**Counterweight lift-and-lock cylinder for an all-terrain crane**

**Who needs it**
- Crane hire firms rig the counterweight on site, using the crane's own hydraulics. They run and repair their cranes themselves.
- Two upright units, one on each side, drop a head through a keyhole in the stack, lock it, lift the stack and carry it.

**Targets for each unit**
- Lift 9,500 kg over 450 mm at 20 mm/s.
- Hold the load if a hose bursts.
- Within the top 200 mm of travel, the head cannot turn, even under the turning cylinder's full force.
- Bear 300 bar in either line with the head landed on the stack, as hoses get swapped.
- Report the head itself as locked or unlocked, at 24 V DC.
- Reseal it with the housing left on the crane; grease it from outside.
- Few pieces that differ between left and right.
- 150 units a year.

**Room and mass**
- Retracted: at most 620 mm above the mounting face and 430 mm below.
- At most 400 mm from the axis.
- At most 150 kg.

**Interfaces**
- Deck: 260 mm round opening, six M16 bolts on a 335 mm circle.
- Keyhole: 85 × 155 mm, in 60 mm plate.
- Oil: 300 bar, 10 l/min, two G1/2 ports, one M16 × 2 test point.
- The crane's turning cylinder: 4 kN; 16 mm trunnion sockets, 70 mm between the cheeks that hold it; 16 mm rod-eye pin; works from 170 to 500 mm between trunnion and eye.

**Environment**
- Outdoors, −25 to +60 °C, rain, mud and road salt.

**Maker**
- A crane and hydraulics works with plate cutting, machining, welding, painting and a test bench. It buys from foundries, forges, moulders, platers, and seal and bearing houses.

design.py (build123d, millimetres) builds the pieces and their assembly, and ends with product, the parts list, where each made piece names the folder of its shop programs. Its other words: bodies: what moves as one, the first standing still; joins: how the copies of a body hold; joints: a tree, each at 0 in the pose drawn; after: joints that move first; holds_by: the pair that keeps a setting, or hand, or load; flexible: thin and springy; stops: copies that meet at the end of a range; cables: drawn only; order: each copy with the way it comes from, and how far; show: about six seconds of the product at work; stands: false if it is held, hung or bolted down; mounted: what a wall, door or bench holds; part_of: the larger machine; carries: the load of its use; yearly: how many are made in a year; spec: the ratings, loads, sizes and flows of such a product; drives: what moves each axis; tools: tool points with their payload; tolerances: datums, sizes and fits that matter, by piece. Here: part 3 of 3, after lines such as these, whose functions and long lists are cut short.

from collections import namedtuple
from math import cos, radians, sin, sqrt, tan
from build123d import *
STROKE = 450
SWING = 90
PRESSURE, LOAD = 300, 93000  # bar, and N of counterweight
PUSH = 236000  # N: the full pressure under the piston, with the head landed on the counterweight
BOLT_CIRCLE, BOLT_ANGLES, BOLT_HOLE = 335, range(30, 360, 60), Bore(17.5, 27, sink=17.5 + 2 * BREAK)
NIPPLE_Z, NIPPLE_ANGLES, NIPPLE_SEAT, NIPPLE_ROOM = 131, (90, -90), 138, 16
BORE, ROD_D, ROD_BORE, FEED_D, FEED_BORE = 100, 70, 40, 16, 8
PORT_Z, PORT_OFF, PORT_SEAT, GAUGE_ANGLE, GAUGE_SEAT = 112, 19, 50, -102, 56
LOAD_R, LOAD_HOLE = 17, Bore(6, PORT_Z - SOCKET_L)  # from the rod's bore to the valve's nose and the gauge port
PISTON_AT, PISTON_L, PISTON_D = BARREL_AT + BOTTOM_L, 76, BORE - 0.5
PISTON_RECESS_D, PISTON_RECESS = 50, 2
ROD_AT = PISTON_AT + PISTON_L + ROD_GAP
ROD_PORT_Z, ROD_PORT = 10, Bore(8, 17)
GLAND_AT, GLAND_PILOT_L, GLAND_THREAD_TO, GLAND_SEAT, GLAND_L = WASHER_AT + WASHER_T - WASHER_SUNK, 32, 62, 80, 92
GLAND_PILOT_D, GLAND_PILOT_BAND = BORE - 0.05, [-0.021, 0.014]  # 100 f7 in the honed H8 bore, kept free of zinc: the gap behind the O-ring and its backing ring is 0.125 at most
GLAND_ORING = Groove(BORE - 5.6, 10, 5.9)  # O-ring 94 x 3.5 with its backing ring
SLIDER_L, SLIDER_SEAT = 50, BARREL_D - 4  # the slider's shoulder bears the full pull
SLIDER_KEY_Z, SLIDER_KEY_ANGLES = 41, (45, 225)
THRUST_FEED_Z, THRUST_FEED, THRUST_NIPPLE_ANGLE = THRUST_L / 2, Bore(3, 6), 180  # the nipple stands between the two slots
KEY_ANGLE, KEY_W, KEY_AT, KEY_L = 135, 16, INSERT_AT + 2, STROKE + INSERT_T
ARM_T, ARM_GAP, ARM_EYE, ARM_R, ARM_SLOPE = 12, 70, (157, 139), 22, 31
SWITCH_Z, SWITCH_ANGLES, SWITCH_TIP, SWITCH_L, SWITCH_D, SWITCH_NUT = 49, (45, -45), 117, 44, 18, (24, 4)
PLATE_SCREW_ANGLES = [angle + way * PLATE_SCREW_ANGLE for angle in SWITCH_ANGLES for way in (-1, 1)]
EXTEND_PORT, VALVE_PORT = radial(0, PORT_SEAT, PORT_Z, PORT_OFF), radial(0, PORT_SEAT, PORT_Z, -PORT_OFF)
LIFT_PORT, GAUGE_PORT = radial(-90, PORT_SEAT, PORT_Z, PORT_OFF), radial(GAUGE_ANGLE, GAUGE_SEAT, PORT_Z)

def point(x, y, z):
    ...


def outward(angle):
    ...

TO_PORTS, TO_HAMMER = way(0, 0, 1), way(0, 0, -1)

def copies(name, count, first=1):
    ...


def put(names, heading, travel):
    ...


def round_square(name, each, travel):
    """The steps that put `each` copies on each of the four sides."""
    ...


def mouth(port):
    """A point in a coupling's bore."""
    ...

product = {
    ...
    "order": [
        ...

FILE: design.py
        {"group": "gland", "steps": [{"put": ["Gland-1"]}, put("Thrust washer-1", TO_HAMMER, 20), put(copies("Rod guide ring", 2), TO_HAMMER, 60), put("Rod seal-1", TO_PORTS, 50),
                                     put("Rod wiper-1", TO_PORTS, 20), put("Backing ring-1", TO_HAMMER, 30), put("Gland O-ring-1", TO_HAMMER, 30)]},
        {"group": "feed tube", "steps": [
            {"put": ["Feed tube-1"]}, put("Feed spacer-1", TO_HAMMER, 60), put("Feed spacer-2", TO_PORTS, 60),
            *[put(name, TO_HAMMER, 20) for name in ("Feed backing ring-2", "Feed O-ring-1", "Feed backing ring-1")],
            *[put(name, TO_PORTS, 20) for name in ("Feed backing ring-3", "Feed O-ring-2", "Feed backing ring-4")]]},
        {"group": "rod", "steps": [
            {"put": ["Rod-1"]}, put("Piston-1", TO_HAMMER, 70), put("@gland", TO_PORTS, 180), put("Rod backing ring-1", TO_PORTS, 30), put("Rod O-ring-1", TO_PORTS, 30),
            put("@feed tube", TO_PORTS, 710), put("Port head-1", TO_PORTS, 90), put("Lock screw-1", outward(180), 40), put("Lock screw-2", outward(0), 30),
            put("Piston guide ring-2", TO_HAMMER, 80), put("Piston seal-1", TO_HAMMER, 60), put("Piston guide ring-1", TO_HAMMER, 40), put("Head key-1", outward(90), 30)]},
        {"group": "slider", "steps": [{"put": ["Slider-1"]}, *round_square("Pad shim", 1, 20), *round_square("Slider pad", 1, 20), *round_square("Pad screw, thread lock", 2, 30)]},
        {"group": "cylinder", "steps": [
            {"put": ["Barrel-1"]}, put("Barrel key-1", outward(KEY_ANGLE), 30), put("Hammer head-1", TO_HAMMER, 40), put("Barrel guide-1", TO_PORTS, 610),
            put("@slider", TO_PORTS, 70), put("@rod", TO_PORTS, 630), *[put(f"Key screw-{k}", outward(angle), 50) for k, angle in enumerate(SLIDER_KEY_ANGLES, 1)]]},
        put("@cylinder", TO_HAMMER, 770), *round_square("Guide screw", 2, 30),
        put("Head block-1", TO_PORTS, 130), *round_square("Head screw, thread lock", 2, 30),
        put("Split ring-1", outward(0), 80), put("Split ring-2", outward(180), 80),
        {"group": "ring", "steps": [{"put": ["Retaining ring-1"]}, put("Head wiper-1", TO_PORTS, 20)]},
        put("@ring", TO_PORTS, 90), put(copies("Ring screw", 8), TO_PORTS, 90),
        put(["Holding valve-1", "Coupling-1"], outward(0), 70), put("Coupling-2", outward(-90), 40), put("Gauge coupling-1", outward(GAUGE_ANGLE), 40),
        put("Dust cap-1", outward(0), 30), put("Dust cap-2", outward(-90), 30), put("Gauge cap-1", outward(GAUGE_ANGLE), 30),
        {"group": "fork", "steps": [{"put": ["Fork base-1"]}, put(copies("Fork arm", 2), outward(0), 30), put("Fork web-1", outward(-ARM_SLOPE), 60),
                                    put("Fork pin-1", TO_PORTS, 30), put("Fork pin-2", TO_HAMMER, 30)]},
        put("@fork", outward(0), 40), put(copies("Fork screw", 2), outward(0), 120),
        *[put(f"Switch plate-{k}", outward(angle), 60) for k, angle in enumerate(SWITCH_ANGLES, 1)],
        *[put(f"Plate screw-{k}", outward(angle), 60) for k, angle in enumerate(PLATE_SCREW_ANGLES, 1)],
        *[put(f"{name}-{k}", outward(angle), 80) for name in ("Proximity switch", "Switch nut") for k, angle in enumerate(SWITCH_ANGLES, 1)],
        put(copies("Plug", 2), [-1, 0, 0], 150),
        *[put(f"Grease nipple-{k}", outward(angle), 30) for k, angle in enumerate((*NIPPLE_ANGLES, 0, THRUST_NIPPLE_ANGLE), 1)], put("Nipple cap-1", outward(NIPPLE_ANGLES[1]), 20),
    ],
    "show": [{"move": {"lift": STROKE}, "seconds": 1.5}, {"move": {"lock": SWING}, "seconds": 1}, {"move": {"lift": 0}, "seconds": 1.5},
             {"move": {"lift": STROKE}, "seconds": 1}, {"move": {"lock": 0}, "seconds": 0.7}, {"move": {"lift": 0}, "seconds": 1}],
    # The load goes through barrel, gland, the oil over the piston (232 bar), rod, port head, split ring, head block and housing; the rotor bears none of it.
    # A push goes through the port head's flange, the head block and its eight M12 screws.
    "carries": [{"on": ["Hammer head-1"], "newtons": LOAD, "way": TO_HAMMER}],
    # In use it hangs upright, with its flange on the crane's deck and six M16 bolts of the crane through it
    "stands": False,
    "mounted": ["Flange-1"],
    "part_of": "mobile crane",
    "tolerances": {"Gland": {"datums": [[SLIDER_SEAT / 2 - 2, 0, GLAND_SEAT], [GLAND_PILOT_D / 2, 0, GLAND_PILOT_L - 2]],
                             "features": [{"at": [GLAND_PILOT_D / 2, 0, z], "size": GLAND_PILOT_BAND} for z in (GLAND_ORING.z - 2, GLAND_PILOT_L - 2)]}},
    "spec": {
        "grams": 129000, "volts": 24, "use": "vehicle, outdoor", "celsius": [-25, 60], "mates": [["Flange-1", f"PCD {BOLT_CIRCLE}"], ["Port head-1", "G1/2"]],
        "loads": [{"in": "Barrel-1", "bar": PRESSURE}, {"in": "Port head-1", "bar": PRESSURE}, {"on": "Piston-1", "newtons": LOAD, "way": TO_HAMMER},
                  {"on": "Piston-1", "newtons": PUSH, "way": TO_PORTS}],
        "flows": [{"of": "oil", "bar": PRESSURE, "bore": LOAD_HOLE.d - 1, "in": mouth(port), "out": point(*room)}
                  for port, room in ((EXTEND_PORT, (0, 0, PISTON_AT + PISTON_RECESS / 2)), (LIFT_PORT, (0, (BORE + ROD_D) / 4, ROD_AT + ROD_PORT_Z)))],
    },
}
